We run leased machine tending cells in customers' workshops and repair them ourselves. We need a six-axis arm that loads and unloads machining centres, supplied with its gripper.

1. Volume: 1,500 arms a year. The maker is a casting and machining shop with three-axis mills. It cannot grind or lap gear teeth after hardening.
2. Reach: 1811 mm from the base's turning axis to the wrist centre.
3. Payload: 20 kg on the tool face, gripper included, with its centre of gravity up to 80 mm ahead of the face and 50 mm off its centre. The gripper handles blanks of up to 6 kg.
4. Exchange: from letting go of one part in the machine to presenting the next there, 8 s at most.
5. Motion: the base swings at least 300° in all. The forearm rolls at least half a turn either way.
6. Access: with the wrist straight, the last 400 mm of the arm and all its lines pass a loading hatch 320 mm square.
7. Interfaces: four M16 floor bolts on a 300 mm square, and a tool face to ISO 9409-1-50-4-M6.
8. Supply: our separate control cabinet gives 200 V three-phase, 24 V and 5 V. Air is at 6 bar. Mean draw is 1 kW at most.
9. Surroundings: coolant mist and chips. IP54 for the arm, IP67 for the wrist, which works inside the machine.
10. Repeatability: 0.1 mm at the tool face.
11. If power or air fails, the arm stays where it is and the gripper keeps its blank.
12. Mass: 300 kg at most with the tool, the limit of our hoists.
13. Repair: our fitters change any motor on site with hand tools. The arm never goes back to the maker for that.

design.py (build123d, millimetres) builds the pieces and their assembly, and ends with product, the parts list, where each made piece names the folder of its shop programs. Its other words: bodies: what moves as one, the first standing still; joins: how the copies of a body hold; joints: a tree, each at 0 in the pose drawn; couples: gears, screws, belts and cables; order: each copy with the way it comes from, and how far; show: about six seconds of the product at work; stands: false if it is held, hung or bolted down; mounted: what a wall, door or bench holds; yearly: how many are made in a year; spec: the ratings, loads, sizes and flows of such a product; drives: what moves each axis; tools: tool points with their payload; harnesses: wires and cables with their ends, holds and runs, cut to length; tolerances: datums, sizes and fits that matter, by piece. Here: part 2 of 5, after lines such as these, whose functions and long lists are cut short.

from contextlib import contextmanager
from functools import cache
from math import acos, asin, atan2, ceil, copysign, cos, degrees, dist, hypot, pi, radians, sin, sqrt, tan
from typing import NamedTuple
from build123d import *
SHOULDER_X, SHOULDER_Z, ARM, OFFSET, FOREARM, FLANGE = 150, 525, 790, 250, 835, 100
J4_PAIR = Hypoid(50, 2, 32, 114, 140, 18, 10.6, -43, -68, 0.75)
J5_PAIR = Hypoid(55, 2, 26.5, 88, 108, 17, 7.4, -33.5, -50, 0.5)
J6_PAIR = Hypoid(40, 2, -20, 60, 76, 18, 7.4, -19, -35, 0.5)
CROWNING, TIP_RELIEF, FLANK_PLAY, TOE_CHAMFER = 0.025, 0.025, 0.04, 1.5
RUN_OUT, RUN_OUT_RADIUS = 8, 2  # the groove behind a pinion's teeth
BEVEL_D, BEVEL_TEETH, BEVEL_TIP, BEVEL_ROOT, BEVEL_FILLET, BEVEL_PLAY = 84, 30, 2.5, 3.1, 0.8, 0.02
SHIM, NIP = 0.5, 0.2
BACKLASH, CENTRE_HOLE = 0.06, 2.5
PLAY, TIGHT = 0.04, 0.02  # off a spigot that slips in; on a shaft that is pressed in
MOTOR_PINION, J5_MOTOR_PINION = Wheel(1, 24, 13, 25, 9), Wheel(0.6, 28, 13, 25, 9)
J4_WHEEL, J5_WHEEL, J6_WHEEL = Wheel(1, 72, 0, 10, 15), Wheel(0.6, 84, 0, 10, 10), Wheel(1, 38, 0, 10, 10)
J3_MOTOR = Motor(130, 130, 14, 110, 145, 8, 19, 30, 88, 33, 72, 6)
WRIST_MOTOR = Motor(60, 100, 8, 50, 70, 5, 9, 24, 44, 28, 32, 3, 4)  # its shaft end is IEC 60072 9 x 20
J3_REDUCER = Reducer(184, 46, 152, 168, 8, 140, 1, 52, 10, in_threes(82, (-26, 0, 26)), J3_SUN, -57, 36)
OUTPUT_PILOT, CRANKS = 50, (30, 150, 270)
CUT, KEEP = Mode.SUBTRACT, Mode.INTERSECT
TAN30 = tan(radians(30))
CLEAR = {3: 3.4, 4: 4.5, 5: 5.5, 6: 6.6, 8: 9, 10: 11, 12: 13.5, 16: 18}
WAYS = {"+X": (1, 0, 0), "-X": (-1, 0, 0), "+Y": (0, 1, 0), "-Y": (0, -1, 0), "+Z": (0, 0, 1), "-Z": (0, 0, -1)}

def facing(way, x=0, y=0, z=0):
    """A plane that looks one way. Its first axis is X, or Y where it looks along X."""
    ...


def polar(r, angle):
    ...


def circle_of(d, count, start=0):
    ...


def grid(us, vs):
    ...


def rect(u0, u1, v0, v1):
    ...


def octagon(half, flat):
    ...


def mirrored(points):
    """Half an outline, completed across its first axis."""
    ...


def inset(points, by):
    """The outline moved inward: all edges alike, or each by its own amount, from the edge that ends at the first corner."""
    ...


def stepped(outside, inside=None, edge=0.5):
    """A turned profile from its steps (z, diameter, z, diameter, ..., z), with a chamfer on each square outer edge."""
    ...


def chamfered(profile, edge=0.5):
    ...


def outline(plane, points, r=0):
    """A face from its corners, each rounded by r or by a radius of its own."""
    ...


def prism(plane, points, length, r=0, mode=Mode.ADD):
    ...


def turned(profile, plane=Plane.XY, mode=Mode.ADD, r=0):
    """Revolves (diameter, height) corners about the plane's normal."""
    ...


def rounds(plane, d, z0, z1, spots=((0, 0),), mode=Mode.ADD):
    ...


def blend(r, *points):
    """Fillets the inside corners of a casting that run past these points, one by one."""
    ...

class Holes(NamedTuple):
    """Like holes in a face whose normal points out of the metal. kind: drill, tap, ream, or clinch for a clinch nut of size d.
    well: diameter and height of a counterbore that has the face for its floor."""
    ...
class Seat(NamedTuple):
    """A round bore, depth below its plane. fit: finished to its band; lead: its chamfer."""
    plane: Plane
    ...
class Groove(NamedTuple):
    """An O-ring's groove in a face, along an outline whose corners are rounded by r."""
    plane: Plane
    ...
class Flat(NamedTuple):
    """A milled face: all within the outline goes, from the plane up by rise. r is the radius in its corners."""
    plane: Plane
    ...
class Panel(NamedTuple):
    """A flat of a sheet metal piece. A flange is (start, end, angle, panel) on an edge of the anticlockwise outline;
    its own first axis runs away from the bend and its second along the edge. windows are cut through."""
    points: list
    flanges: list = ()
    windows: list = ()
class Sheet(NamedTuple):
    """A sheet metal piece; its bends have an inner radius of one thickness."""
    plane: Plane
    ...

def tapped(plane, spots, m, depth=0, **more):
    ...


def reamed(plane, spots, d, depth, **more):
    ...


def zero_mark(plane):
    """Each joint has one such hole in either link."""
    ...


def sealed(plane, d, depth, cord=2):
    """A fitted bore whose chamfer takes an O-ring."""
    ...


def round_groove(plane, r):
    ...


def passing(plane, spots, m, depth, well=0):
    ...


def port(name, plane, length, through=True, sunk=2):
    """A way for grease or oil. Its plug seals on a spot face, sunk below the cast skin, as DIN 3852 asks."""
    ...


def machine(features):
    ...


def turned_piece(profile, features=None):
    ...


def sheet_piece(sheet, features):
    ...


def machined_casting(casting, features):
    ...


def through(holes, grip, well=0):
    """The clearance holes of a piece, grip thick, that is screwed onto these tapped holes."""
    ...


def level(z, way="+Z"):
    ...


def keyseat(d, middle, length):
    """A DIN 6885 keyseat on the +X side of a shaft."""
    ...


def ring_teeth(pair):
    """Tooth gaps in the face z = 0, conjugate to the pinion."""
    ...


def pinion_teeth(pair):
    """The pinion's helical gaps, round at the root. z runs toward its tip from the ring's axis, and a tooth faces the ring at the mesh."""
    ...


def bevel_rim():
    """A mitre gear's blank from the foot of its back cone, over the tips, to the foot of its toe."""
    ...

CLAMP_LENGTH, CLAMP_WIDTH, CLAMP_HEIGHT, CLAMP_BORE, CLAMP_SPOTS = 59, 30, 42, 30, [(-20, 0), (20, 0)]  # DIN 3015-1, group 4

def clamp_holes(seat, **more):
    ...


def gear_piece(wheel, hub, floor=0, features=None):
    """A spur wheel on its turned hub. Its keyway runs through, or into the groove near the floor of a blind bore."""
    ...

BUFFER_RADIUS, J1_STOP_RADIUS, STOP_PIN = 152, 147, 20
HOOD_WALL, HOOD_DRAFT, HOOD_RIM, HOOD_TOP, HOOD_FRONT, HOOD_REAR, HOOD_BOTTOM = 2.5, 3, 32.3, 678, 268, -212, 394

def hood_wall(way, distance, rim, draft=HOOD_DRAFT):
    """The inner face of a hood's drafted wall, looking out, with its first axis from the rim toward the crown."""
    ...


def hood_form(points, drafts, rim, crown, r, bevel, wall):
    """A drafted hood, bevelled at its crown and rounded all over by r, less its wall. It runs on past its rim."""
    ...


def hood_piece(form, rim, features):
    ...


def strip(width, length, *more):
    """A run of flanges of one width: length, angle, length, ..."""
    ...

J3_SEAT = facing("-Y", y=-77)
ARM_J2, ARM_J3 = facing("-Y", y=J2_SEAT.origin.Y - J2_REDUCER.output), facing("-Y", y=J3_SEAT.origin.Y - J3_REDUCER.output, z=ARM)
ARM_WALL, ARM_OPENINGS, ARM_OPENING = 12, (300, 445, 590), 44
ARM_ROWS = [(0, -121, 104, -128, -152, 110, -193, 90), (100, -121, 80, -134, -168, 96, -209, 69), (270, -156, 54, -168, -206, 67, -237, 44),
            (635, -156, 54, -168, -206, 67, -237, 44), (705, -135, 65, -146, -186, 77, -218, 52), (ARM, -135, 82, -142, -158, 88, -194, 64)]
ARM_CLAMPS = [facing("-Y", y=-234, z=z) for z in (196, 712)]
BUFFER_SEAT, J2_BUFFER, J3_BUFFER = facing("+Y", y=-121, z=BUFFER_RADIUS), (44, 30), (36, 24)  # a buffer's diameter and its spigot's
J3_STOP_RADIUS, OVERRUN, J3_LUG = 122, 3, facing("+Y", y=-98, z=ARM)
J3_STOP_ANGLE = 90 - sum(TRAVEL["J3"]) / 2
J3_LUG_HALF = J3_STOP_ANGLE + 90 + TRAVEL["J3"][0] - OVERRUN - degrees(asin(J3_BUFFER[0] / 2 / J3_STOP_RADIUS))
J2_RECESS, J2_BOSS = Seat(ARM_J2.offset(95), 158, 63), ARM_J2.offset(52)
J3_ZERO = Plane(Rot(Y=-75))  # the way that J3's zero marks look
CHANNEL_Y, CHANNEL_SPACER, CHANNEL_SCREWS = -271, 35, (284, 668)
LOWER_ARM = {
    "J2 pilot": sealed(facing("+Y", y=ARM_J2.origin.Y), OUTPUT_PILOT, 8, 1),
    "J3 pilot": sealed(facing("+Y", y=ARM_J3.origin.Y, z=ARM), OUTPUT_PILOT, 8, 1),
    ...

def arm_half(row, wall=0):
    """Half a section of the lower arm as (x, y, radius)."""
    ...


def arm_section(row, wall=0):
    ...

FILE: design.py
@cache
def lower_arm_skin():
    with BuildPart() as skin:
        loft([arm_section(row) for row in ARM_ROWS], ruled=True)
        for row, way in ((ARM_ROWS[0], 1), (ARM_ROWS[-1], -1)):
            revolve(outline(level(row[0]), arm_half(row)), Axis((0, 0, row[0]), (0, way, 0)), 180)
        for face, d in ((ARM_J2, 190), (ARM_J3, 148), (facing("-Y", y=-121, z=BUFFER_RADIUS), 48)):
            turned([(0, 0), (d, 0), (d + 12, 24), (0, 24)], face)
        for seat in ARM_CLAMPS:
            pad = mirrored([(-32, 16, 4), (0, 17.5), (32, 16, 4)])
            prism(seat, pad, -28)
        prism(facing("-Y", y=CHANNEL_Y + CHANNEL_SPACER - 1, z=CHANNEL_SCREWS[1]), mirrored([(-40, 10, 4), (0, 11.5), (40, 10, 4)]), -18)
        blend(4, (0, -121, -96), (0, -135, ARM + 75), (-26, -131, BUFFER_RADIUS))
        prism(BUFFER_SEAT, mirrored([(0, 12), (52, 10, 9)]), -18)
        lug = mirrored([(96, 0), (*polar(J3_STOP_RADIUS - 10, J3_LUG_HALF), 3), (*polar(J3_STOP_RADIUS + 10, J3_LUG_HALF), 3), (134, 0, 120)])
        prism(J3_LUG, [(x, z, *r) for z, x, *r in lug], -62)
        blend(4, (20, -146, ARM - 129))
    return skin.part


@cache
def lower_arm_room():
    with BuildPart() as room:
        loft([arm_section(row, ARM_WALL) for row in ARM_ROWS[1:-1]], ruled=True)
        rounds(facing("-Y", z=BUFFER_RADIUS), 34, 120, 163, mode=CUT)
        rounds(facing("-Y"), 18, 218, 230, LOWER_ARM["channel"].spots[::2], CUT)
        rounds(facing("-Y"), ARM_OPENING, 150, 175, grid([0], ARM_OPENINGS))
    return room.part


@cache
def lower_arm_recess():
    """The room round J2's screws. Three ribs run between them from the boss of the grease inlet."""
    floor, top = J2_RECESS.plane.offset(-J2_RECESS.depth), J2_RECESS.depth
    with BuildPart() as recess:
        rounds(floor, J2_RECESS.d, 0, top)
        turned([(0, 0), (28, 0, 3), (32, -20), (0, -20)], J2_BOSS, CUT)
        for angle in CRANKS:
            prism(Plane(floor.location * Rot(Z=angle) * facing("+X").location), [(-5, 0), (5, 0), (4, 13, 3), (-4, 13, 3)], J2_RECESS.d / 2, mode=CUT)
    return recess.part


def make_lower_arm():
    return machined_casting(lower_arm_skin() - lower_arm_room() - lower_arm_recess(), LOWER_ARM)


ARM_CAP = stepped((26, 22, 50, 36, 59, 103.6, 65.5), (26, 9, 56, 26, 65.5))


def make_arm_cap():
    return turned_piece(ARM_CAP)


CHANNEL_FROM, CHANNEL_TO = 228, 690
CHANNEL_LEG = strip(CHANNEL_TO - CHANNEL_FROM, 30)
CABLE_CHANNEL = Sheet(facing("-Y", y=CHANNEL_Y), 2, Panel(rect(-38, 38, CHANNEL_FROM, CHANNEL_TO), [
    ((38, CHANNEL_FROM), (38, CHANNEL_TO), -90, CHANNEL_LEG), ((-38, CHANNEL_TO), (-38, CHANNEL_FROM), -90, CHANNEL_LEG)]))
CABLE_CHANNEL_HOLES = {
    "arm": passing(facing("-Y", y=CHANNEL_Y - 2), LOWER_ARM["channel"].spots, 6, 2),
    "ties": Holes(facing("-Y", y=CHANNEL_Y - 2), grid((-20, 20), (252, 304, 342, 598, 668)), 5, 2, through=True),
}


def make_cable_channel():
    return sheet_piece(CABLE_CHANNEL, CABLE_CHANNEL_HOLES)


# ---------------------------------------------------------------- elbow casing and J4 drive

HEAD_REAR, HEAD_WAIST, HEAD_FRONT, HEAD_HALF, HEAD_FLAT = 92, 198, 235, 106, 44
J4_BEARING, J4_TIPS, GEARBOX_Z, J4_CUPS, SHELF_Z = (197, 219), 178, 90, 137, 100
J4_CAGE_WAY = 39  # the abutment of a 32004 cup's thin face, in casing and retainer: the cage stands out of the cup and turns in it
J4_AXIS = facing("+X", z=OFFSET)
J4_RING = Plane((J4_TIPS, 0, OFFSET), x_dir=(0, 0, 1), z_dir=(-1, 0, 0))
J4_PINION_AT = (J4_TIPS - J4_PAIR.height, J4_PAIR.offset)
J4_MOTOR_AT = (J4_PINION_AT[0] - (J4_WHEEL.teeth + MOTOR_PINION.teeth) / 2, J4_PAIR.offset)
J3_MOTOR_SEAT = facing("+Y", y=J3_SEAT.origin.Y - J3_REDUCER.motor)
ELBOW_HOOD_RIM, ELBOW_HOOD_HALF = -22, 79
SIGHT_GLASS, OIL_FILLER = facing("+Y", 140, HEAD_HALF + 5, OFFSET), facing("+Z", 176, 0, OFFSET + HEAD_HALF + 6)
HEAD_PADS, ELBOW_CLIP = grid((112, 148), (-26, 26)), facing("+Y", 100, HEAD_HALF, 216)
ELBOW_CLAMP = Plane((204, -12, GEARBOX_Z - 10), x_dir=polar(1, 18), z_dir=WAYS["-Z"])
J3_OUTLET, J3_BUFFER_SEAT = facing("-X", -99, -42, 0), Plane(J3_SEAT.location * Pos(*polar(J3_STOP_RADIUS, J3_STOP_ANGLE), 8))
GUSSET, HEAD_RIBS = facing("-Y", y=-73), (99, 143, 187)
# Gusset and shelf carry the head and all beyond it. Both run into it in rounded haunches, and the gusset's back goes on into the first rib
HAUNCH = 16
GUSSET_OUTLINE = [(0, 0), (66, -64), (195, 100), (195, 126), (110, 126), (110, 146, 0), (97, 146, 0), (94, 117, 24), (71, 94), (0, 94)]
SHELF_OUTLINE = [(-64, 84), (72, 84), (88, 92, HAUNCH), (100, 92), (100, 112), (89, 112), (74, 97, HAUNCH), (-64, 97)]
# Seats, oil rooms and threads of the J3 and J4 drives
ELBOW = {
    "J3 pilot": sealed(J3_SEAT, J3_REDUCER.pilot, 14),
    "J3 case": tapped(J3_SEAT, circle_of(J3_REDUCER.circle, 12), 8),
    "J3 spigot": sealed(J3_MOTOR_SEAT, J3_MOTOR.spigot, 43),
    "J3 motor": tapped(J3_MOTOR_SEAT, J3_MOTOR.spots(), 8, 18),
    "seal carrier": Seat(facing("-X", HEAD_REAR, 0, OFFSET), 174, 14, True, 1),
    "ring room": Seat(facing("-X", HEAD_REAR + 14, 0, OFFSET), 168, J4_BEARING[0] - HEAD_REAR - 14),
    "bearing": Seat(facing("-X", J4_BEARING[0], 0, OFFSET), 165, 22, True),
    "seal": Seat(J4_AXIS.offset(HEAD_FRONT), 130, HEAD_FRONT - J4_BEARING[1], True, 0.8, "H8"),
    "outer ring": tapped(facing("-X", J4_BEARING[1], 0, OFFSET), circle_of(148, 10), 5, 10),
    "rear plate": tapped(facing("-X", HEAD_REAR, 0, OFFSET), circle_of(200, 8, 22.5), 5),
    "wheel room": Seat(facing("-Z", *J4_PINION_AT, GEARBOX_Z), 80, J4_CUPS - GEARBOX_Z),
    "pinion room": Seat(facing("-Z", *J4_MOTOR_AT, GEARBOX_Z), 32, 22),
    "pinion bearings": Seat(facing("-Z", *J4_PINION_AT, J4_CUPS), 42, 2 * 12, True, 0.5),
    "pinion way": Seat(facing("-Z", *J4_PINION_AT, J4_CUPS + 2 * 12), J4_CAGE_WAY, 27),
    "retainer": tapped(facing("-Z", *J4_PINION_AT, J4_CUPS), circle_of(54, 4, 45), 5),
    "motor plate": tapped(level(GEARBOX_Z, "-Z"), [(106, 12), (160, 17), (106, -92), (224, -92), (224, -32)], 6),
    "pins": Holes(level(GEARBOX_Z, "-Z"), [(140, -92), (224, -62)], 6, 8, "ream"),
    "clamp": Holes(ELBOW_CLAMP.offset(-10), CLAMP_SPOTS, CLEAR[6], 3),
    "box": tapped(level(SHELF_Z), grid((-32, 42), (-8, 42)), 6, 16, through=True),
    "pads": tapped(level(OIL_FILLER.origin.Z), HEAD_PADS, 8, 14),
    **port("J3 outlet", J3_OUTLET, 46),
    "buffer seat": Seat(J3_BUFFER_SEAT, J3_BUFFER[1], 8.5, True, 0.5),
    "buffer": tapped(J3_BUFFER_SEAT.offset(-8.5), [(0, 0)], 12, 21.5, through=True),
    "gusset": tapped(GUSSET, [(112, 36), (166, 108)], 5, 9),
    "flank": tapped(facing("+Y", 106, HEAD_HALF, OFFSET), grid([0], (-26, -4)), 5, 9),
    **port("filler", OIL_FILLER, 30),
    "glass": tapped(SIGHT_GLASS.offset(-4), [(0, 0)], 20, 25, through=True, fine=1.5, well=(34, 4)),
    "fixture": Holes(facing("+X", x=234), [(-45, 120), (90, 116)], 8.5, 138, through=True),  # for the fixture's screws
    "motor cover": tapped(facing("+X", 238, -25, 106), [(0, 0)], 5, 12),
    "clip": tapped(ELBOW_CLIP, [(15, 0)], 5),
    "hood rear": tapped(hood_wall("-X", ELBOW_HOOD_HALF, ELBOW_HOOD_RIM), [(16, -20)], 5, 8, through=True),
    "hood under": tapped(hood_wall("-Z", ELBOW_HOOD_HALF, ELBOW_HOOD_RIM), [(16, 0)], 5, 8, through=True),
    "front": tapped(J4_AXIS.offset(HEAD_FRONT), circle_of(156, 10, 18), 5, 9),
    "side": tapped(facing("-Y", HEAD_REAR + 12, -HEAD_HALF, OFFSET), grid([0], (-18, 0, 18)), 5, 9),
    "J3 zero": zero_mark(Plane(Pos(Y=-66) * J3_ZERO.location).offset(95)),
    "J4 zero": zero_mark(facing("+Y", 188, HEAD_HALF, OFFSET)),
}


@cache
def elbow_casting():
    with BuildPart() as casting:
        loft([outline(J4_AXIS.offset(x), octagon(half, half * HEAD_FLAT / HEAD_HALF), r)
              for x, half, r in ((HEAD_REAR, HEAD_HALF, 8), (HEAD_WAIST, HEAD_HALF, 8), (HEAD_FRONT, 85, 20))], ruled=True)
        prism(level(120), rect(99, 212, -64, 76), 70, 10)
        loft([outline(level(z), points, 8) for z, points in ((GEARBOX_Z + 5, rect(96, 234, -70, 104)), (128, rect(96, 234, -70, 104)), (146, rect(97, 216, -66, 80)))], ruled=True)
        prism(level(GEARBOX_Z), rect(97, 233, -26, 102), 6, 8)
        turned([(0, 0), (190, 0), (190, -54, 5), (0, -54)], J3_SEAT)
        prism(J3_MOTOR_SEAT, octagon(66, 52), -4, 4)
        rounds(J3_OUTLET, 26, -8, 0)
        turned([(0, 0), (42, 0, 2), (50, -6), (0, -6)], SIGHT_GLASS)
        prism(facing("-Y", y=-55), GUSSET_OUTLINE, 18, 6)
        prism(facing("-Y", y=-67), [(104, 14), (160, 86), (80, 86)], 7, 6, CUT)
        rounds(J3_BUFFER_SEAT, J3_BUFFER[0] + 10, -24, 0)
        rounds(GUSSET, 16, -8, 0, ELBOW["gusset"].spots[:1])
        prism(facing("-Y", y=56), SHELF_OUTLINE, 128)
        prism(level(96), rect(-60, 63, -68, 54), SHELF_Z - 96, 6)
        rounds(Plane.XY, 24, OFFSET + 95, OIL_FILLER.origin.Z, [*HEAD_PADS, (OIL_FILLER.origin.X, 0)])
        rounds(ELBOW["motor cover"].plane, 18, -6, 0)
        for x in HEAD_RIBS:
            prism(facing("+X", x=x), [(-50, 126), (-69, 126), (2 - HEAD_HALF, OFFSET - HEAD_FLAT), (-50, OFFSET - HEAD_FLAT)], 11)
        for x0, x1 in zip(HEAD_RIBS, HEAD_RIBS[1:]):
            prism(facing("-Y", y=-34), rect(x0 + 12, x1 - 1, 130, 162), 42, 8, CUT)
        for holes in (ELBOW["hood rear"], ELBOW["hood under"]):
            (u, v), = holes.spots
            prism(holes.plane, rect(-6, u + 9, v - 10, v + 10), -8, 3)
        blend(3, *[(x - 12, y, OFFSET + HEAD_HALF) for x, y in (*HEAD_PADS, (OIL_FILLER.origin.X, 0))])
        blend(4, (132, -67, 50), (170, -34, 162), (126, -34, 162), (139, -55, 95), (81, -55, 49), (212, 0, 152))
    return casting.part


def make_elbow_casing():
    return machined_casting(elbow_casting(), ELBOW)


@cache
def elbow_hood_form(wall):
    return hood_form(rect(-ELBOW_HOOD_HALF, ELBOW_HOOD_HALF, -ELBOW_HOOD_HALF, ELBOW_HOOD_HALF), [HOOD_DRAFT] * 4, ELBOW_HOOD_RIM, 200, 40, 26, wall)


ELBOW_HOOD = {
    "plugs": Flat(hood_wall("+X", ELBOW_HOOD_HALF, ELBOW_HOOD_RIM).offset(-1.5), rect(-20, 168, -24, 24), 4.8),
    "rear": through(ELBOW["hood rear"], HOOD_WALL),
    "under": through(ELBOW["hood under"], HOOD_WALL),
}


def make_elbow_hood():
    return hood_piece(elbow_hood_form, ELBOW_HOOD_RIM, ELBOW_HOOD)


# Ten screws draw ring gear, inner ring and spindle onto the forearm's root
ROOT_X, J4_BORE, J4_SPOTS, J4_PIN = 237, 56, circle_of(97, 10), 45
J4_SPINDLE = stepped((HEAD_REAR + 2, 65, 189, 80 - PLAY, J4_BEARING[1], 110, ROOT_X, 70 - PLAY, ROOT_X + 7), (HEAD_REAR + 2, J4_BORE, ROOT_X + 7), 0.8)
J4_SPINDLE_HOLES = {"forearm": passing(level(ROOT_X), J4_SPOTS, 5, ROOT_X - J4_BEARING[1]), "pin": reamed(level(ROOT_X), [(0, J4_PIN)], 6, 8)}
J4_RING_BACK = J4_TIPS - J4_BEARING[0] + SHIM
J4_RING_GEAR = stepped((J4_RING_BACK, 114, -14, J4_PAIR.outside, 0), (J4_RING_BACK, 80, -9, J4_PAIR.inside, 0))
J4_RING_HOLES = {"spindle": passing(level(-9), circle_of(97, 10, 90), 5, 10)}
J4_RING_SHIM = Sheet(Plane.XY, SHIM, Panel([(*p, 56) for p in rect(-57, 57, -57, 57)]))
J4_RING_SHIM_HOLES = {"screws": passing(level(SHIM), J4_RING_HOLES["spindle"].spots, 5, SHIM), "spindle": Holes(level(SHIM), [(0, 0)], 81, SHIM, through=True)}
CARRIER_DISC = stepped((HEAD_REAR, 174 - PLAY, HEAD_REAR + 14), (HEAD_REAR, 68, HEAD_REAR + 6, 80, HEAD_REAR + 14))
CARRIER_GROOVE = [(174 - PLAY, HEAD_REAR + 5), (169.2, HEAD_REAR + 5), (169.2, HEAD_REAR + 9), (174 - PLAY, HEAD_REAR + 9)]
SEAL_CARRIER = [*CARRIER_DISC[:2], *CARRIER_GROOVE, *CARRIER_DISC[2:]]


def pinion_blank(pair, tail, seat, shoulder, journal, collar_at, collar):
    """Wheel seat, thread and journal, shank, rounded run-out and toothed end."""
    neck, end = round(pair.root - 0.2, 1), pair.heel - RUN_OUT
    shank = stepped((tail, seat + TIGHT, shoulder, journal, collar_at, collar, end))[:-4]
    return [*shank, (collar, end), (neck, end, RUN_OUT_RADIUS), (neck, pair.heel, RUN_OUT_RADIUS), (pair.tip, pair.heel),
            (pair.tip, pair.toe - TOE_CHAMFER), (neck - 0.3, pair.toe), (0, pair.toe), (0, tail)]


# The retainer clamps the 12 mm cups back to back. A shim between them leaves the 15 mm cones apart, so that the nut sets their preload
J4_TAIL, J4_SHOULDER, J4_COLLAR, J4_SHIM = -156, -128, -86, 0.3
J4_PINION, J4_NUT = pinion_blank(J4_PAIR, J4_TAIL, 15, J4_SHOULDER, 20, J4_COLLAR, 26), J4_COLLAR - 2 * 15 - J4_SHIM
J4_PINION_CUTS = {"key": keyseat(15, J4_TAIL + 12, 16)}
J4_WHEEL_HUB = stepped((0, 28, 28), (0, J4_WHEEL.bore, 28))
J4_RETAINER = stepped((0, 66, 4), (0, J4_CAGE_WAY, 4), 0.3)
J4_RETAINER_HOLES = {"casing": passing(level(4), ELBOW["retainer"].spots, 5, 4)}


def ring_gear(pair, blank, features):
    with BuildPart() as gear:
        turned(blank)
        ring_teeth(pair)
        machine(features)
    return gear.part


def hypoid_pinion(pair, blank, features):
    with BuildPart() as pinion:
        turned(blank, Plane.XY.rotated((0, 0, 90)))
        for end in (level(pair.toe), level(blank[-1][1], "-Z")):
            turned([(0, 0), (2 * CENTRE_HOLE * TAN30, 0), (0, -CENTRE_HOLE)], end, CUT)
        machine(features)
        pinion_teeth(pair)
    return pinion.part


def make_j4_spindle():
    return turned_piece(J4_SPINDLE, J4_SPINDLE_HOLES)


def make_j4_ring_gear():
    return ring_gear(J4_PAIR, J4_RING_GEAR, J4_RING_HOLES)


def make_j4_ring_shim():
    return sheet_piece(J4_RING_SHIM, J4_RING_SHIM_HOLES)


def make_j4_pinion():
    return hypoid_pinion(J4_PAIR, J4_PINION, J4_PINION_CUTS)


def make_j4_spur_wheel():
    return gear_piece(J4_WHEEL, J4_WHEEL_HUB)


def make_j4_retainer():
    return turned_piece(J4_RETAINER, J4_RETAINER_HOLES)


def make_seal_carrier():
    return turned_piece(SEAL_CARRIER)


def plate_piece(plane, points, thickness, r, features):
    with BuildPart() as plate:
        prism(plane, points, thickness, r)
        machine(features)
    return plate.part


def motor_holes(face):
    """Spigot bore, pinion's way and threads of a wrist motor, in a 10 mm plate."""
    return {"spigot": sealed(face, WRIST_MOTOR.spigot, 4, 1), "pinion": Seat(face.offset(-4), 28, 6.5), "motor": tapped(face, WRIST_MOTOR.spots(), 5, 10, through=True)}


J4_MOTOR_SEAT, J4_CABLE_WAY = facing("-Z", *J4_MOTOR_AT, GEARBOX_Z - 10), (118, 123)
J4_PLATE = (level(GEARBOX_Z, "-Z"), rect(89, 234, -146, 27), 10, 8)
J4_PLATE_HOLES = {
    **motor_holes(J4_MOTOR_SEAT),
    "casing": through(ELBOW["motor plate"], 10),
    "pins": Holes(ELBOW["pins"].plane.offset(10), ELBOW["pins"].spots, 6.1, 10, "ream", True),
    "clamp": clamp_holes(ELBOW_CLAMP, depth=10, through=True),
    "cover": tapped(level(GEARBOX_Z - 10, "-Z"), grid((170, 220), [-130]), 5, 10, through=True),
    "drain": tapped(facing("-Z", *J4_PINION_AT, GEARBOX_Z - 10), [(0, 0)], 10, 10, through=True, fine=1),
    "cables": Seat(facing("-Z", *J4_CABLE_WAY, GEARBOX_Z - 10), 34, 10, lead=1),
}
J4_PLATE_JOINT = {
    "O-ring": Groove(facing("+Z", *J4_PINION_AT, GEARBOX_Z), [polar(87, -60), polar(87, 60), (-87, 0, 19.5)], 43.5),
    "edge": Seat(facing("+Z", *J4_CABLE_WAY, GEARBOX_Z), 34, 2, lead=1),
}


def make_j4_motor_plate():
    return plate_piece(*J4_PLATE, J4_PLATE_HOLES | J4_PLATE_JOINT)


# The plate's lower corner on the arm's side is bent forward, as a tab for the user's cable ties
REAR_CORNERS, REAR_TAB_EDGE = [(*p, 8) for p in octagon(HEAD_HALF - 1, HEAD_FLAT)], [(-96, 104), (-96, 58)]
REAR_PLATE = Sheet(facing("-X", HEAD_REAR, 0, OFFSET), 5, Panel([*REAR_CORNERS[:3], (-90, HEAD_HALF - 1), *REAR_TAB_EDGE, (-96, 54), *REAR_CORNERS[4:]],
                                                               [(*REAR_TAB_EDGE, -90, Panel([(0, 0), (32, 0, 6), (32, 46, 6), (0, 46)]))]))
REAR_PLATE_HOLES = {"casing": through(ELBOW["rear plate"], 5), "grommet": Holes(REAR_PLATE.plane.offset(5), [(0, 0)], 66, 5, through=True),
                    "ties": Holes(REAR_PLATE.flange(0).offset(5), grid([21], (12, 34)), 7, 5, through=True)}


def make_rear_plate():
    return sheet_piece(REAR_PLATE, REAR_PLATE_HOLES)


TOOL_SOCKET, AIR_OUTLET = facing("+Y", 190, 152, 56), facing("+Y", 178, 152, 18)
J4_COVER_SIDE = Panel([(0, 0), (2, 0), (92, -82), (152, -82), (152, 61), (1, 61), (0, 61)], [((90, 61), (1, 61), -90, strip(89, 42))])
J4_COVER_SLANT = Panel(rect(0, 120, 0, 195), [((120, 0), (120, 195), -42, strip(195, 62)), ((6, 0), (116, 0), -90, Panel([(0, 0), (10, 0), (54, 50, 4), (54, 110, 4), (0, 110)]))])
J4_COVER = Sheet(facing("+X", x=238), 2, Panel([(-48, 26), (148, 26), (148, 88), (-12, 88, 3), (-12, 116, 6), (-48, 116, 6)], [
    ((-48, 26), (147, 26), -48, J4_COVER_SLANT), ((148, 27), (148, 88), -90, J4_COVER_SIDE)]))
J4_COVER_HOLES = {
    "plate": passing(level(GEARBOX_Z + 2), grid((170, 220), [130]), 5, 2),
    "casing": through(ELBOW["motor cover"], 2),
    "socket": Holes(TOOL_SOCKET, [(0, 0)], 20, 2, through=True),
    "air": Holes(AIR_OUTLET, [(0, 0)], 14, 2, through=True),
}


def make_j4_motor_cover():
    return sheet_piece(J4_COVER, J4_COVER_HOLES)


# ---------------------------------------------------------------- valve box

BOX_X, BOX_Y, BOX_RIM, LID_HEIGHT, BOX_WALL, BOX_DRAFT, VALVE_HEIGHT = (-62, 72), (-70, 190), 200, 12, 4.5, 1.2, 18.2
BOX_OUTLINE, BOX_FLANGE, BOX_PADS = rect(*BOX_X, *BOX_Y), 16, SHELF_Z + 11
BOARD, BOARD_SPOTS, BOARD_AT = (56, 64, 1.6), grid((-24, 24), (-28, 28)), facing("+Z", -8, 84, BOX_PADS)
VALVE_AT, GLAND_FACE = facing("+Z", 38, 104, BOX_PADS), facing("+Y", y=BOX_Y[1] - 3)
# Six screws close the lid on an O-ring, each cable and hose has a gland of its own, and the valve's exhaust leaves by a sintered silencer
GLANDS = {"air": (44, 146), "feed": (-4, 142), "A": (44, 170), "B": (18, 170), "sensors": (-8, 170)}  # x, z
GLAND_GRIP = 12
BOX_CLIP = Plane(facing("+X", BOX_X[1], 160, BOX_RIM).location * Rot(X=BOX_DRAFT) * Pos(Y=-23) * Rot(Z=90))
VALVE_BOX = {
    "O-ring": Groove(level(BOX_RIM), inset(BOX_OUTLINE, 12.5), 11),
    "lid": tapped(level(BOX_RIM), grid((BOX_X[0] + 6.5, BOX_X[1] - 6.5), (BOX_Y[0] + 9, sum(BOX_Y) / 2, BOX_Y[1] - 9)), 4),
    "casing": through(ELBOW["box"], BOX_PADS - SHELF_Z),
    "board": tapped(BOARD_AT, BOARD_SPOTS, 3, 7.5),
    "valve": tapped(VALVE_AT, [(-5, -24), (5, 24)], 3, 7.5),
    "glands": tapped(GLAND_FACE, [(x, -z) for x, z in GLANDS.values()], 12, 9, through=True, fine=1.5, well=(20, 3)),
    "silencer": tapped(GLAND_FACE, [(-36, -126)], 12, 9, through=True, fine=1.5, well=(20, 3)),
    "clip": tapped(BOX_CLIP, [(15, 0)], 5, 9),
}
BOX_LID = {"box": through(VALVE_BOX["lid"], 8, LID_HEIGHT - 8)}


def box_section(z, wall=0, r=4):
    """Box and lid narrow by their draft on both sides of the joint."""
    return outline(level(z), inset(BOX_OUTLINE, wall + abs(z - BOX_RIM) * tan(radians(BOX_DRAFT))), r)


def box_skin(z):
    with BuildPart() as skin:
        loft([box_section(BOX_RIM), box_section(z)])
        fillet(skin.edges().filter_by_position(Axis.Z, z - 0.1, z + 0.1), 2)
    return skin.part


def valve_box_room():
    floor = SHELF_Z + BOX_WALL
    with BuildPart() as room:
        loft([box_section(z, wall, 8) for z, wall in ((floor, BOX_WALL), (BOX_RIM - 24, BOX_WALL), (BOX_RIM - 12, BOX_FLANGE), (BOX_RIM, BOX_FLANGE))], ruled=True)
        split(bisect_by=GLAND_FACE.offset(-9), keep=Keep.BOTTOM)
        fillet(room.edges().group_by(Axis.Z)[0], 3)
        for name, d in (("casing", 18), ("board", 8)):
            rounds(VALVE_BOX[name].plane, d, floor - BOX_PADS, 0, VALVE_BOX[name].spots, CUT)
        prism(VALVE_AT, rect(-10, 10, -30, 30), floor - BOX_PADS, 4, CUT)
    return room.part


def box_lid_room():
    with BuildPart() as room:
        loft([box_section(BOX_RIM, BOX_FLANGE, 8), box_section(BOX_RIM + LID_HEIGHT - BOX_WALL, BOX_FLANGE + 3, 8)])
        fillet(room.edges().group_by(Axis.Z)[-1], 3)
    return room.part


def make_valve_box():
    return machined_casting(box_skin(SHELF_Z) - valve_box_room(), VALVE_BOX)


def make_valve_box_lid():
    return machined_casting(box_skin(BOX_RIM + LID_HEIGHT) - box_lid_room(), BOX_LID)


def make_terminal_board():
    width, length, thickness = BOARD
    holes = {"box": Holes(level(thickness), BOARD_SPOTS, 3.2, thickness, through=True)}
    return plate_piece(Plane.XY, rect(-width / 2, width / 2, -length / 2, length / 2), thickness, 0, holes)


# ---------------------------------------------------------------- forearm

HALF, COVER_Y, SOLID_Y, WEB_Y, SHROUD_END, WRIST_X = 66, -95, -131, -26, 528, 634
J5_TIPS, J6_TIPS = 91, 94.3  # from the wrist centre along J5
J5_AXIS_AT, J6_AXIS_AT = (-J5_TIPS - J5_PAIR.height, J5_PAIR.offset), (-J6_TIPS - J6_PAIR.height, J6_PAIR.offset)


def beside(centre, wheel, angle, pinion=MOTOR_PINION):
    """Where a motor pinion meshes with the wheel."""
    u, v = polar(wheel.module * (wheel.teeth + pinion.teeth) / 2, angle)
    return centre[0] + u, centre[1] + v


J5_MOTOR_AT, SHAFT_AT = beside(J5_AXIS_AT, J5_WHEEL, -9, J5_MOTOR_PINION), beside(J6_AXIS_AT, J6_WHEEL, -10)
J6_MOTOR_AT, J6_MOTOR_X, CASE_Y, MOTOR_DRAW = beside(SHAFT_AT, J6_WHEEL, 78), 441, -32, 31
COVER_OUTLINE = mirrored([(306, 46), (380, 64), (WRIST_X - 1, 64)])
MOTOR_ROOM = mirrored([(314, 39), (380, 53), (WRIST_X + 20, 53)])
WEB, CASE_PAD_HEIGHT, TIE_X = 5, 18, 434
LINE_CLIP = Plane((540, 20, -40), x_dir=WAYS["+Z"], z_dir=WAYS["+Y"])  # keeps the tool's lines off the shroud's edge
HATCH, HATCH_SPOTS = rect(420, 514, -72, -6), grid((428, 506), (-64, -14))
# Two screws hold the wrist from in front, and two from behind through ears; a straight driver reaches all four
WRIST_SPOTS, EAR_SPOTS, WRIST_PINS, WRIST_FLANGE = grid([-38], (-59, 59)), grid([-103], (-59.5, 59.5)), grid([-60], (-59.5, 59.5)), 14
EAR_X, CASE_PAD = WRIST_X - WRIST_FLANGE, rect(J6_MOTOR_X + 18, J6_MOTOR_X + 34, 18, 46)
# The forearm's machined bores and threads
FOREARM_CUTS = {
    "pilot": sealed(facing("-X", x=ROOT_X), 70, 8),
    "O-ring": round_groove(facing("-X", x=ROOT_X), 53),
    "spindle": tapped(facing("-X", x=ROOT_X), J4_SPOTS, 5, 12),
    "pin": reamed(facing("-X", x=ROOT_X), [(0, -J4_PIN)], 6.05, 9),
    "wrist": tapped(facing("+X", x=WRIST_X), WRIST_SPOTS, 6),
    "ears": passing(facing("+X", x=WRIST_X), EAR_SPOTS, 6, WRIST_FLANGE),
    "pins": Holes(facing("+X", x=WRIST_X), WRIST_PINS, 5.1, 8, "ream"),
    "cover": tapped(facing("-Y", y=COVER_Y), [*grid([335], (-48, 48)), *grid((392, 461, 530, 599), (-58.5, 58.5))], 4),
    "gear case": tapped(facing("-Y", y=CASE_Y), grid([J6_MOTOR_X + 26], (26, 38)), 5, 12),
    "tie": Holes(facing("-Y", y=WEB_Y - WEB), grid([TIE_X], (-46, -32)), 6, 6, through=True),
    "equipment": tapped(facing("+Y", y=WEB_Y), grid((566, 608), [-59]), 5, 10),
    "clip": tapped(LINE_CLIP, [(15, 0)], 5),
    "hatch": tapped(level(HALF + 1), HATCH_SPOTS, 4, 8),
    "side": tapped(level(HALF), [(540, -56)], 8, 13, through=True),
    "J4 zero": zero_mark(facing("+Y", 254, HALF - 1, 0)),
}


def forearm_section(x, half, solid, flat, corner, r, wall=0):
    """The shroud's half octagon on the open side; on the solid side a flat of its own width."""
    side = half * tan(radians(22.5))
    return outline(facing("+X", x=x), inset(mirrored([(half, side), (side, half), (corner, half), (solid, flat)]), wall), r)


@cache
def forearm_casting():
    rows = [(ROOT_X, 63, -63, 26, -26, 55), (262, HALF, -66, 28, -30, 22), (306, HALF, COVER_Y + 3, 48, -70, 6),
            (380, HALF, COVER_Y + 3, 64.5, -86, 4), (WRIST_X, HALF, COVER_Y + 3, 64.5, -86, 4)]
    with BuildPart() as casting:
        loft([forearm_section(*row) for row in rows], ruled=True)
        prism(facing("-Y", y=COVER_Y + 4), [(min(x + 1, WRIST_X), z) for x, z in COVER_OUTLINE], 4)
        prism(facing("+X", x=266), mirrored([(60, 25), (31, 54), (WEB_Y, 54)]), SHROUD_END - 220, 6, CUT)
        prism(level(-HALF - 1), [(SHROUD_END - 4, 80), (SHROUD_END + 4, 4, 20), (SHROUD_END + 26, WEB_Y, 12), (700, WEB_Y), (700, 80)], 2 * HALF + 2, mode=CUT)
        rounds(facing("+X"), J4_BORE, ROOT_X, 270, mode=CUT)
        prism(facing("-Y", y=WEB_Y - WEB), MOTOR_ROOM, 70, 6, CUT)
        turned([(0, -1), (54, -1), (46, 4, 3), (0, 4)], facing("-X", MOTOR_ROOM[0][0], *J6_MOTOR_AT), CUT)  # room for the J6 encoder's cap
        prism(facing("-Y", y=WEB_Y + 1), mirrored([(316, 37), (360, 48), (424, 48)]), 8, 10, CUT)
        prism(facing("-Y", y=WEB_Y + 1), rect(274, 303, -36, 36), 28, 8, CUT)
        prism(facing("-Y", y=CASE_Y), CASE_PAD, -CASE_PAD_HEIGHT, 6)
        rounds(LINE_CLIP, 16, WEB_Y - 1 - LINE_CLIP.origin.Y, 0, FOREARM_CUTS["clip"].spots)
        for side in (-1, 1):
            prism(facing("+X", x=EAR_X), [(-84, side * 53), (-110, side * 53, 4), (-110, side * 65.5, 4), (-84, side * 65.5)], WRIST_FLANGE)
        prism(level(HALF - 3), HATCH, 4, 8)
        prism(level(50), rect(438, 470, -64, -36), 20, 6, CUT)
    return casting.part


def make_forearm():
    return machined_casting(forearm_casting(), FOREARM_CUTS)


# The cover over the wrist motors
GASKET, GASKET_FITTED, COVER_NOTCH = 1, 0.8, EAR_X - 9
FOREARM_COVER = {"screws": through(FOREARM_CUTS["cover"], 8, 28)}
COVER_CROWN = mirrored([(384, 38), (410, 50), (WRIST_X - 2.5, 50)])
FOREARM_GASKET = (facing("-Y", y=COVER_Y), mirrored([*COVER_OUTLINE[:2], (COVER_NOTCH, 64), (COVER_NOTCH, 53), *MOTOR_ROOM[1::-1]]), GASKET, 3)
GASKET_HOLES = {"screws": through(FOREARM_CUTS["cover"], GASKET)}


def forearm_cover_skin():
    with BuildPart() as skin:
        loft([outline(facing("-Y", y=COVER_Y), COVER_OUTLINE, 5), outline(facing("-Y", y=-112), mirrored([(326, 46), (382, 63.5), (WRIST_X - 1.5, 63.5)]), 5),
              outline(facing("-Y", y=SOLID_Y + GASKET), COVER_CROWN, 5)], ruled=True)
        for side in (-1, 1):
            notch = rect(COVER_NOTCH, WRIST_X + 12, side * 52.2, side * 76)
            loft([outline(facing("-Y", y=COVER_Y), notch, 2), outline(facing("-Y", y=SOLID_Y), inset(notch, -1), 2)], mode=CUT)
    return skin.part


def forearm_cover_room():
    rim = mirrored([(345, 40), (384, 52), (WRIST_X - 7, 48)])
    with BuildPart() as room:
        loft([outline(facing("-Y", y=COVER_Y), rim, 5), outline(facing("-Y", y=-112), inset(rim, 0.6), 5),
              outline(facing("-Y", y=SOLID_Y + 5.5), inset(COVER_CROWN, 6), 5)], ruled=True)
    return room.part


def make_forearm_cover():
    return machined_casting(forearm_cover_skin() - forearm_cover_room(), FOREARM_COVER)


def make_forearm_gasket():
    return plate_piece(*FOREARM_GASKET, GASKET_HOLES)


HATCH_PLATE = Sheet(level(HALF + 1), 2, Panel([(*p, 8) for p in HATCH]))
HATCH_HOLES = {"forearm": through(FOREARM_CUTS["hatch"], 2)}


def make_forearm_hatch():
    return sheet_piece(HATCH_PLATE, HATCH_HOLES)


# The J6 motor lies so far behind the J5 motor that this can be drawn, and reaches the wrist by a spur pair and a shaft.
# A tube, pressed into gear case and wrist plate, carries both bearings of that shaft and its lip seal
# The outer rings slide in H7 seats. The tube's shoulders hold the shaft both ways, with end play for the aluminium's growth
CASE_OUTLINE, CASE_X, CASE_TO = [(-99, -51, 14), *rect(-99, CASE_Y, -51, 47)[1:]], J6_MOTOR_X + 10, J6_MOTOR_X + 34
TUBE_SEAT, TUBE_END, TUBE_BEARING = 28, 8, 24

SHAFT_TUBE = stepped((CASE_TO - TUBE_END, TUBE_SEAT + 2 * TIGHT, CASE_TO, 30, WRIST_X, TUBE_SEAT + 2 * TIGHT, WRIST_X + TUBE_END),
                     (CASE_TO - TUBE_END, TUBE_BEARING, CASE_TO + 6, 21, WRIST_X - 6, TUBE_BEARING, WRIST_X + TUBE_END), 0.4)
# The gear case is packed with grease for life. Its joint with the motor plate, too narrow for a groove, is closed with anaerobic flange sealant
GEAR_CASE = (facing("+X", x=CASE_X), CASE_OUTLINE, CASE_TO - CASE_X, 3)
GEAR_CASE_CUTS = {
    "wheel room": Seat(facing("-X", CASE_X, *SHAFT_AT), 44, 16),
    "pinion room": Seat(facing("-X", CASE_X, *J6_MOTOR_AT), 30, 16),
    "screw room": Seat(facing("-X", CASE_X + 16, *J6_MOTOR_AT), 17, 5),
    "tube": Seat(facing("+X", CASE_TO, *SHAFT_AT), TUBE_SEAT, TUBE_END + 0.5, True, 0.4),
    "plate": tapped(facing("-X", x=CASE_X), [(-91, 44), (-40, 43), (-63, -42)], 4),
    "pins": reamed(facing("-X", x=CASE_X), [(-90, -41), (-40, 32)], 4, 6),
    "forearm": through(FOREARM_CUTS["gear case"], 50, 18),
}
J6_PLATE = (facing("+X", x=J6_MOTOR_X), CASE_OUTLINE, 10, 3)
J6_PLATE_HOLES = {**motor_holes(facing("-X", J6_MOTOR_X, *J6_MOTOR_AT)), "case": through(GEAR_CASE_CUTS["plate"], 10),
                  "pins": reamed(facing("-X", x=J6_MOTOR_X), GEAR_CASE_CUTS["pins"].spots, 4.1, 10, through=True)}
WRIST_SECTION = mirrored([(WEB_Y, HALF), (-117, HALF), (SOLID_Y, 51)])
WRIST_PLATE = (facing("+X", x=WRIST_X), WRIST_SECTION, 10, 4)
WRIST_PLATE_HOLES = {
    **motor_holes(facing("-X", WRIST_X, *J5_MOTOR_AT)),
    "tube": Seat(facing("-X", WRIST_X, *SHAFT_AT), TUBE_SEAT, 10.5, True, 0.4),
    "forearm": passing(facing("-X", x=WRIST_X), WRIST_SPOTS + EAR_SPOTS, 6, 10),
    "housing": passing(facing("-X", x=WRIST_X + 5.5), grid([-81], (-59.5, 59.5)), 4, 4.5, 5.5),
    "pins": Holes(facing("-X", x=WRIST_X), WRIST_PINS, 5.1, 10, "ream", True),
}
WRIST_PLATE_JOINT = {"O-ring": Groove(facing("+X", x=WRIST_X + 10), [(-128.2, -46, 7.5), (-47.5, -46), (-47.5, 54.4), (-128.2, 54.4, 7.5)], 20)}
SHAFT_TAIL, SHAFT_SHOULDER = J6_MOTOR_X + 14, CASE_TO + 5.5
DRIVE_SHAFT = stepped((SHAFT_TAIL, 10 + TIGHT, SHAFT_TAIL + 10, 12, SHAFT_SHOULDER, 15, WRIST_X - 6, 12, WRIST_X + MOTOR_PINION.z0, MOTOR_PINION.bore + TIGHT, WRIST_X + 33))
DRIVE_SHAFT_CUTS = {"wheel key": keyseat(10, SHAFT_TAIL + 5, 8), "pinion key": keyseat(MOTOR_PINION.bore, WRIST_X + 23, 14)}
# A wrist motor's pinion slips over the key, and the shaft's end screw and washer draw it against the shoulder
MOTOR_PINION_HUB = stepped((WRIST_MOTOR.shoulder, 15, MOTOR_PINION.z1), (WRIST_MOTOR.shoulder, MOTOR_PINION.bore, MOTOR_PINION.z1), 0.3)
END_WASHER = (CLEAR[WRIST_MOTOR.end_screw], 13, 2)
WRIST_WHEEL_HUB = stepped((0, 18, 10), (0, 10, 10), 0.3)


def make_j6_gear_case():
    return plate_piece(*GEAR_CASE, GEAR_CASE_CUTS)


def make_j6_motor_plate():
    return plate_piece(*J6_PLATE, J6_PLATE_HOLES)


def make_wrist_motor_plate():
    return plate_piece(*WRIST_PLATE, WRIST_PLATE_HOLES | WRIST_PLATE_JOINT)


def make_j6_shaft_tube():
    return turned_piece(SHAFT_TUBE)


def make_j6_drive_shaft():
    return turned_piece(DRIVE_SHAFT, DRIVE_SHAFT_CUTS)


def make_motor_pinion():
    return gear_piece(MOTOR_PINION, MOTOR_PINION_HUB)


def make_j5_motor_pinion():
    return gear_piece(J5_MOTOR_PINION, MOTOR_PINION_HUB)


def make_j5_spur_wheel():
    return gear_piece(J5_WHEEL, WRIST_WHEEL_HUB)


def make_j6_spur_wheel():
    return gear_piece(J6_WHEEL, WRIST_WHEEL_HUB)


# ---------------------------------------------------------------- wrist, about its centre

HOUSING_REAR, SPUR_ROOM = WRIST_X + 10 - FOREARM, 23
# Each pinion runs in a needle bearing close behind its teeth, which a sleeve keeps against its shoulder. Two tapered roller bearings take its thrust:
# the nut clamps their cones, and a shim under the retainer preloads their cups
PINION_SHANK, NEEDLE_AT, TAPER_WIDTH, TAPER_CONE, NUT_WASHER = 22, -77, 13.25, 12, 1.5
PINION_TAIL, RETAINER_AT = HOUSING_REAR + 4, HOUSING_REAR + SPUR_ROOM
CONES_AT = RETAINER_AT + SHIM + TAPER_WIDTH
PINION_NUT, PINION_COLLAR, CUPS_TO = CONES_AT - TAPER_CONE - NUT_WASHER, CONES_AT + TAPER_CONE, CONES_AT + TAPER_WIDTH
J5_BEARING, J6_BEARING = (64, 77), (60, 68)  # along their axes
SHANK_WAY, HOUSING_SIDE, SEAL_BOSS = 34, -60, facing("+Y", y=-54.5)  # the side is left as cast, the boss is faced
J5_AXIS, J6_AXIS, PASSAGE = facing("-Y"), facing("+X"), 50
GEAR_COVER_SLANT = 10
GEAR_COVER_SEAT = Plane((0, -110, 0), x_dir=polar(1, GEAR_COVER_SLANT), z_dir=polar(1, GEAR_COVER_SLANT - 90))
RETAINER_SPOTS, CHAMBER_FLOOR = circle_of(50, 4, 45), J5_BEARING[1] - NIP
# Gear chamber, bearing seats and threads
WRIST_HOUSING = {
    "chamber": Seat(J5_AXIS.offset(121), 113, 121 - CHAMBER_FLOOR),
    "bearing": Seat(J5_AXIS.offset(CHAMBER_FLOOR), 100, CHAMBER_FLOOR - J5_BEARING[0], True, 0.5),
    "web": Seat(J5_AXIS.offset(J5_BEARING[0]), 92, 1.5),
    "seal": Seat(SEAL_BOSS, 95, 8, True, 0.5),
    "clamp ring": tapped(J5_AXIS.offset(CHAMBER_FLOOR), circle_of(106, 16, 11.25), 3, 8),
    "cover": tapped(GEAR_COVER_SEAT, [*[polar(63.5, a) for a in (-112.5, -67.5, -22.5, 22.5, 67.5, 112.5)], (-62, -44), (-76, 0), (-62, 44)], 4),
    "wheel room": Flat(facing("-X", x=RETAINER_AT), rect(-126, -72, -53, 43.5), SPUR_ROOM, 5.5),
    "J5 pinion room": Seat(facing("-X", HOUSING_REAR, *J5_MOTOR_AT), 22, 22),
    "shaft pinion room": Seat(facing("-X", HOUSING_REAR, *SHAFT_AT), 30, 18),
    "shaft hub room": Seat(facing("-X", HOUSING_REAR + 18, *SHAFT_AT), 18, 8),
    "forearm": passing(facing("-X", x=HOUSING_REAR), WRIST_SPOTS, 6, WRIST_FLANGE),
    "ears": tapped(facing("-X", x=HOUSING_REAR), EAR_SPOTS, 6),
    "plate": tapped(facing("-X", x=HOUSING_REAR), WRIST_PLATE_HOLES["housing"].spots, 4),
    "pins": Holes(facing("-X", x=HOUSING_REAR), WRIST_PINS, 5, 8, "ream"),
    "J5 zero": zero_mark(facing("+Z", 0, -66, HALF)),
}
for axis, at in (("J5", J5_AXIS_AT), ("J6", J6_AXIS_AT)):
    WRIST_HOUSING |= {
        f"{axis} bearings": Seat(facing("-X", RETAINER_AT, *at), 40, CUPS_TO - RETAINER_AT, True, 0.5),
        f"{axis} shank way": Seat(facing("-X", CUPS_TO, *at), SHANK_WAY, NEEDLE_AT - CUPS_TO),
        f"{axis} needle bearing": Seat(facing("-X", NEEDLE_AT, *at), 30, 16, True, 0, "N7"),
        f"{axis} pinion way": Seat(facing("-X", NEEDLE_AT + 16, *at), 25, 23),
        f"{axis} retainer": tapped(facing("-X", RETAINER_AT, *at), RETAINER_SPOTS, 5, 12),
    }
for way, sign in (("+Z", 1), ("-Z", -1)):
    WRIST_HOUSING[f"notch {way}"] = Flat(facing(way, z=sign * 53), rect(HOUSING_REAR + WRIST_FLANGE, -114, sign * -48, sign * -16), 14, 4.5)


@cache
def wrist_housing_casting():
    with BuildPart() as casting:
        prism(facing("+X", x=HOUSING_REAR), WRIST_SECTION, 70 - HOUSING_REAR, 4)
        prism(J5_AXIS, mirrored([(-200, HALF + 1), (27, HALF + 1, 22), (67, 28, 22)]), 140, mode=KEEP)
        prism(level(-70), [(-172, 0), (-172, WEB_Y + 1), (-106, HOUSING_SIDE, 30), (80, HOUSING_SIDE), (80, 0)], 140, mode=CUT)
        # A scoop leaves two tapering ribs on the open side
        loft([outline(facing("+Y", y=y), rect(x, -80, -half, half), 10) for y, x, half in ((HOUSING_SIDE, -156, 36), (WEB_Y + 1, -174, 43))], mode=CUT)
        split(bisect_by=GEAR_COVER_SEAT, keep=Keep.BOTTOM)
        rounds(SEAL_BOSS, 109, -8, 0)
    return casting.part


def make_wrist_housing():
    return machined_casting(wrist_housing_casting(), WRIST_HOUSING)


# The cover is drawn on its joint face; its crown lies in line with the forearm's side
GEAR_COVER_CROWN = Plane(GEAR_COVER_SEAT.location.inverse() * J5_AXIS.offset(-SOLID_Y + 1).location)
WRIST_PLUG = facing("+Z", -30, 22, 11)
GEAR_COVER = {
    "screws": passing(level(4), WRIST_HOUSING["cover"].spots, 4, 4, 28),
    "plug": tapped(WRIST_PLUG, [(0, 0)], 10, 11, through=True, fine=1, well=(18, 10)),
    "O-ring": round_groove(level(0, "-Z"), 59.3),
}


def gear_cover_skin():
    rim = mirrored([(-84, 42), (-28, 65), (27, 65), (67, 27)])
    with BuildPart() as skin:
        loft([outline(Plane.XY, rim, 20), outline(level(5), inset(rim, 0.3), 20),
              outline(GEAR_COVER_CROWN, mirrored([(-78, 30), (-24, 46), (20, 44), (48, 19)]), 16)], ruled=True)
    return skin.part


def gear_cover_room():
    with BuildPart() as room:
        loft([outline(Plane.XY, mirrored([(-16, 48), (20, 48), (50, 20)]), 10),
              outline(GEAR_COVER_CROWN.offset(-6), mirrored([(-10, 38), (18, 36), (42, 15)]), 10)])
    return room.part


def make_wrist_gear_cover():
    return machined_casting(gear_cover_skin() - gear_cover_room(), GEAR_COVER)


# The wrist's gears, shafts and rings
J5_PINION, J6_PINION = (pinion_blank(pair, PINION_TAIL, 10, PINION_TAIL + 10, 17, PINION_COLLAR, PINION_SHANK) for pair in (J5_PAIR, J6_PAIR))
WRIST_PINION_CUTS = {"key": keyseat(10, PINION_TAIL + 5, 8)}
PINION_RETAINER = Sheet(Plane.XY, 5, Panel([(*p, 6) for p in rect(-22.8, 22.8, -22.8, 22.8)]))
PINION_RETAINER_HOLES = {"housing": passing(level(5), RETAINER_SPOTS, 5, 5), "nut": Holes(level(5), [(0, 0)], 33, 5, through=True)}
NEEDLE_SLEEVE = stepped((CUPS_TO + 0.3, SHANK_WAY - 0.2, NEEDLE_AT), (CUPS_TO + 0.3, 31, CUPS_TO + 3, 27, NEEDLE_AT), 0.3)
BODY_SPOTS, BODY_PIN = [polar(51.5, a) for a in (-152, -112, -76, 76, 112, 152)], [(-51.5, 0)]
# J5's inner ring lies between two shims: the outer sets the mesh, and the inner is chosen so that the ring gear nips the ring by 0.03
HUB_FLANGE, HUB_JOURNAL, HUB_END, BEVEL_BEARINGS, BEVEL_SHAFT_END = 5.5, 70, 80, (48, 60, 69, 81), 84.5
J5_HUB = stepped((45, 90 - PLAY, 48, 113, 48 + HUB_FLANGE, 80, J5_BEARING[0] - SHIM, HUB_JOURNAL, HUB_END), (45, 86, 49, 47, BEVEL_BEARINGS[1], 42, BEVEL_BEARINGS[2], 47, HUB_END))
J5_HUB_HOLES = {"body": tapped(level(48, "-Z"), BODY_SPOTS, 5, HUB_FLANGE, through=True), "pin": reamed(level(48, "-Z"), BODY_PIN, 6, HUB_FLANGE, through=True),
                "ring gear": tapped(level(HUB_END), circle_of(60, 16), 4, 10)}
J5_RING_BACK, J5_RING_WEB = J5_BEARING[1] + SHIM - J5_TIPS, 3.3
J5_RING_GEAR = stepped((J5_RING_BACK, 79, -12.5, 90, -8.5, J5_PAIR.outside, 0),
                       (J5_RING_BACK, HUB_JOURNAL, HUB_END - J5_TIPS, 49, HUB_END + J5_RING_WEB - J5_TIPS, 78, -4, J5_PAIR.inside, 0))
J5_RING_HOLES = {"hub": passing(level(HUB_END + J5_RING_WEB - J5_TIPS), J5_HUB_HOLES["ring gear"].spots, 4, J5_RING_WEB)}
CLAMP_RING = stepped((J5_BEARING[1], 112, J5_BEARING[1] + 3), (J5_BEARING[1], 92, J5_BEARING[1] + 3), 0.3)
CLAMP_RING_HOLES = {"housing": passing(level(J5_BEARING[1] + 3), WRIST_HOUSING["clamp ring"].spots, 3, 3)}
# J6's ring gear is centred on the shaft's journal. Four screws draw it onto shims, cones and spacer, and two pressed dowels carry the torque
J6_DRAW = 1.2  # between the ring's floor and the shaft's end: more than the three shims can take away
J6_RING_BACK, J6_RING_FLOOR, J6_RING_DISH, J6_RING_WEB = BEVEL_BEARINGS[3] + SHIM - J6_TIPS, BEVEL_SHAFT_END + J6_DRAW - J6_TIPS, -2.6, -8
J6_RING_GEAR = chamfered([(37, J6_RING_BACK), (37, -12), (47, -12), (47, -10.5), (53, J6_RING_WEB), (J6_PAIR.outside, J6_RING_WEB), (J6_PAIR.outside, 0), (J6_PAIR.inside, 0),
                          (J6_PAIR.inside, J6_RING_DISH + 1), (J6_PAIR.inside - 2, J6_RING_DISH), (9, J6_RING_DISH), (9, J6_RING_FLOOR), (30, J6_RING_FLOOR), (30, J6_RING_BACK)])
J6_RING_HOLES = {"shaft": passing(level(J6_RING_DISH), [polar(10, a) for a in (-120, -60, 60, 120)], 5, J6_RING_DISH - J6_RING_FLOOR),
                 "pins": reamed(level(J6_RING_DISH), circle_of(20, 2), 6, J6_RING_DISH - J6_RING_FLOOR, through=True)}
BEVEL_SHAFT = chamfered([(30, -BEVEL_SHAFT_END), (30, SHIM - BEVEL_BEARINGS[0]), (36, SHIM - BEVEL_BEARINGS[0]), (36, -47), (bevel_rim()[0][0], -47), *bevel_rim(),
                         (0, bevel_rim()[-1][1]), (0, -BEVEL_SHAFT_END)])
BEVEL_SPACER = stepped((BEVEL_BEARINGS[1], 35, BEVEL_BEARINGS[2] - SHIM), (BEVEL_BEARINGS[1], 30.1, BEVEL_BEARINGS[2] - SHIM), 0.3)  # its shim sets the cones' preload
BEVEL_SHAFT_HOLES = {"end": tapped(level(-BEVEL_SHAFT_END, "-Z"), J6_RING_HOLES["shaft"].spots, 5), "pins": reamed(level(-BEVEL_SHAFT_END, "-Z"), J6_RING_HOLES["pins"].spots, 6, 10)}
# The bevel ring clamps J6's inner ring through its shim; ten screws and two pressed dowels join it to the flange
FLANGE_FROM, BEVEL_DISH, BEVEL_RING_TURN = 57, bevel_rim()[-1][1], 18
BEVEL_SCREWS, BEVEL_PINS = [a for a in range(0, 360, 30) if a % 180], (0, 180)
BEVEL_RING = chamfered([(85, SHIM - J6_BEARING[0]), (85, 85 / 2 - BEVEL_D), *bevel_rim()[1:], (55.5, BEVEL_DISH), (55.5, NIP - FLANGE_FROM), (80, NIP - FLANGE_FROM),
                        (80, SHIM - J6_BEARING[0])], 0)
BEVEL_RING_HOLES = {"flange": passing(level(BEVEL_DISH), [polar(31, a - BEVEL_RING_TURN) for a in BEVEL_SCREWS], 3, FLANGE_FROM - NIP + BEVEL_DISH),
                    "pins": reamed(level(-50), [polar(31, a - BEVEL_RING_TURN) for a in BEVEL_PINS], 4, FLANGE_FROM - NIP - 50, through=True, well=(4.5, 50 + BEVEL_DISH))}


def make_j5_pinion():
    return hypoid_pinion(J5_PAIR, J5_PINION, WRIST_PINION_CUTS)


def make_j6_pinion():
    return hypoid_pinion(J6_PAIR, J6_PINION, WRIST_PINION_CUTS)


def make_needle_bearing_sleeve():
    return turned_piece(NEEDLE_SLEEVE)


def make_bevel_spacer():
    return turned_piece(BEVEL_SPACER)


def make_pinion_retainer():
    return sheet_piece(PINION_RETAINER, PINION_RETAINER_HOLES)


def make_j5_hub():
    return turned_piece(J5_HUB, J5_HUB_HOLES)
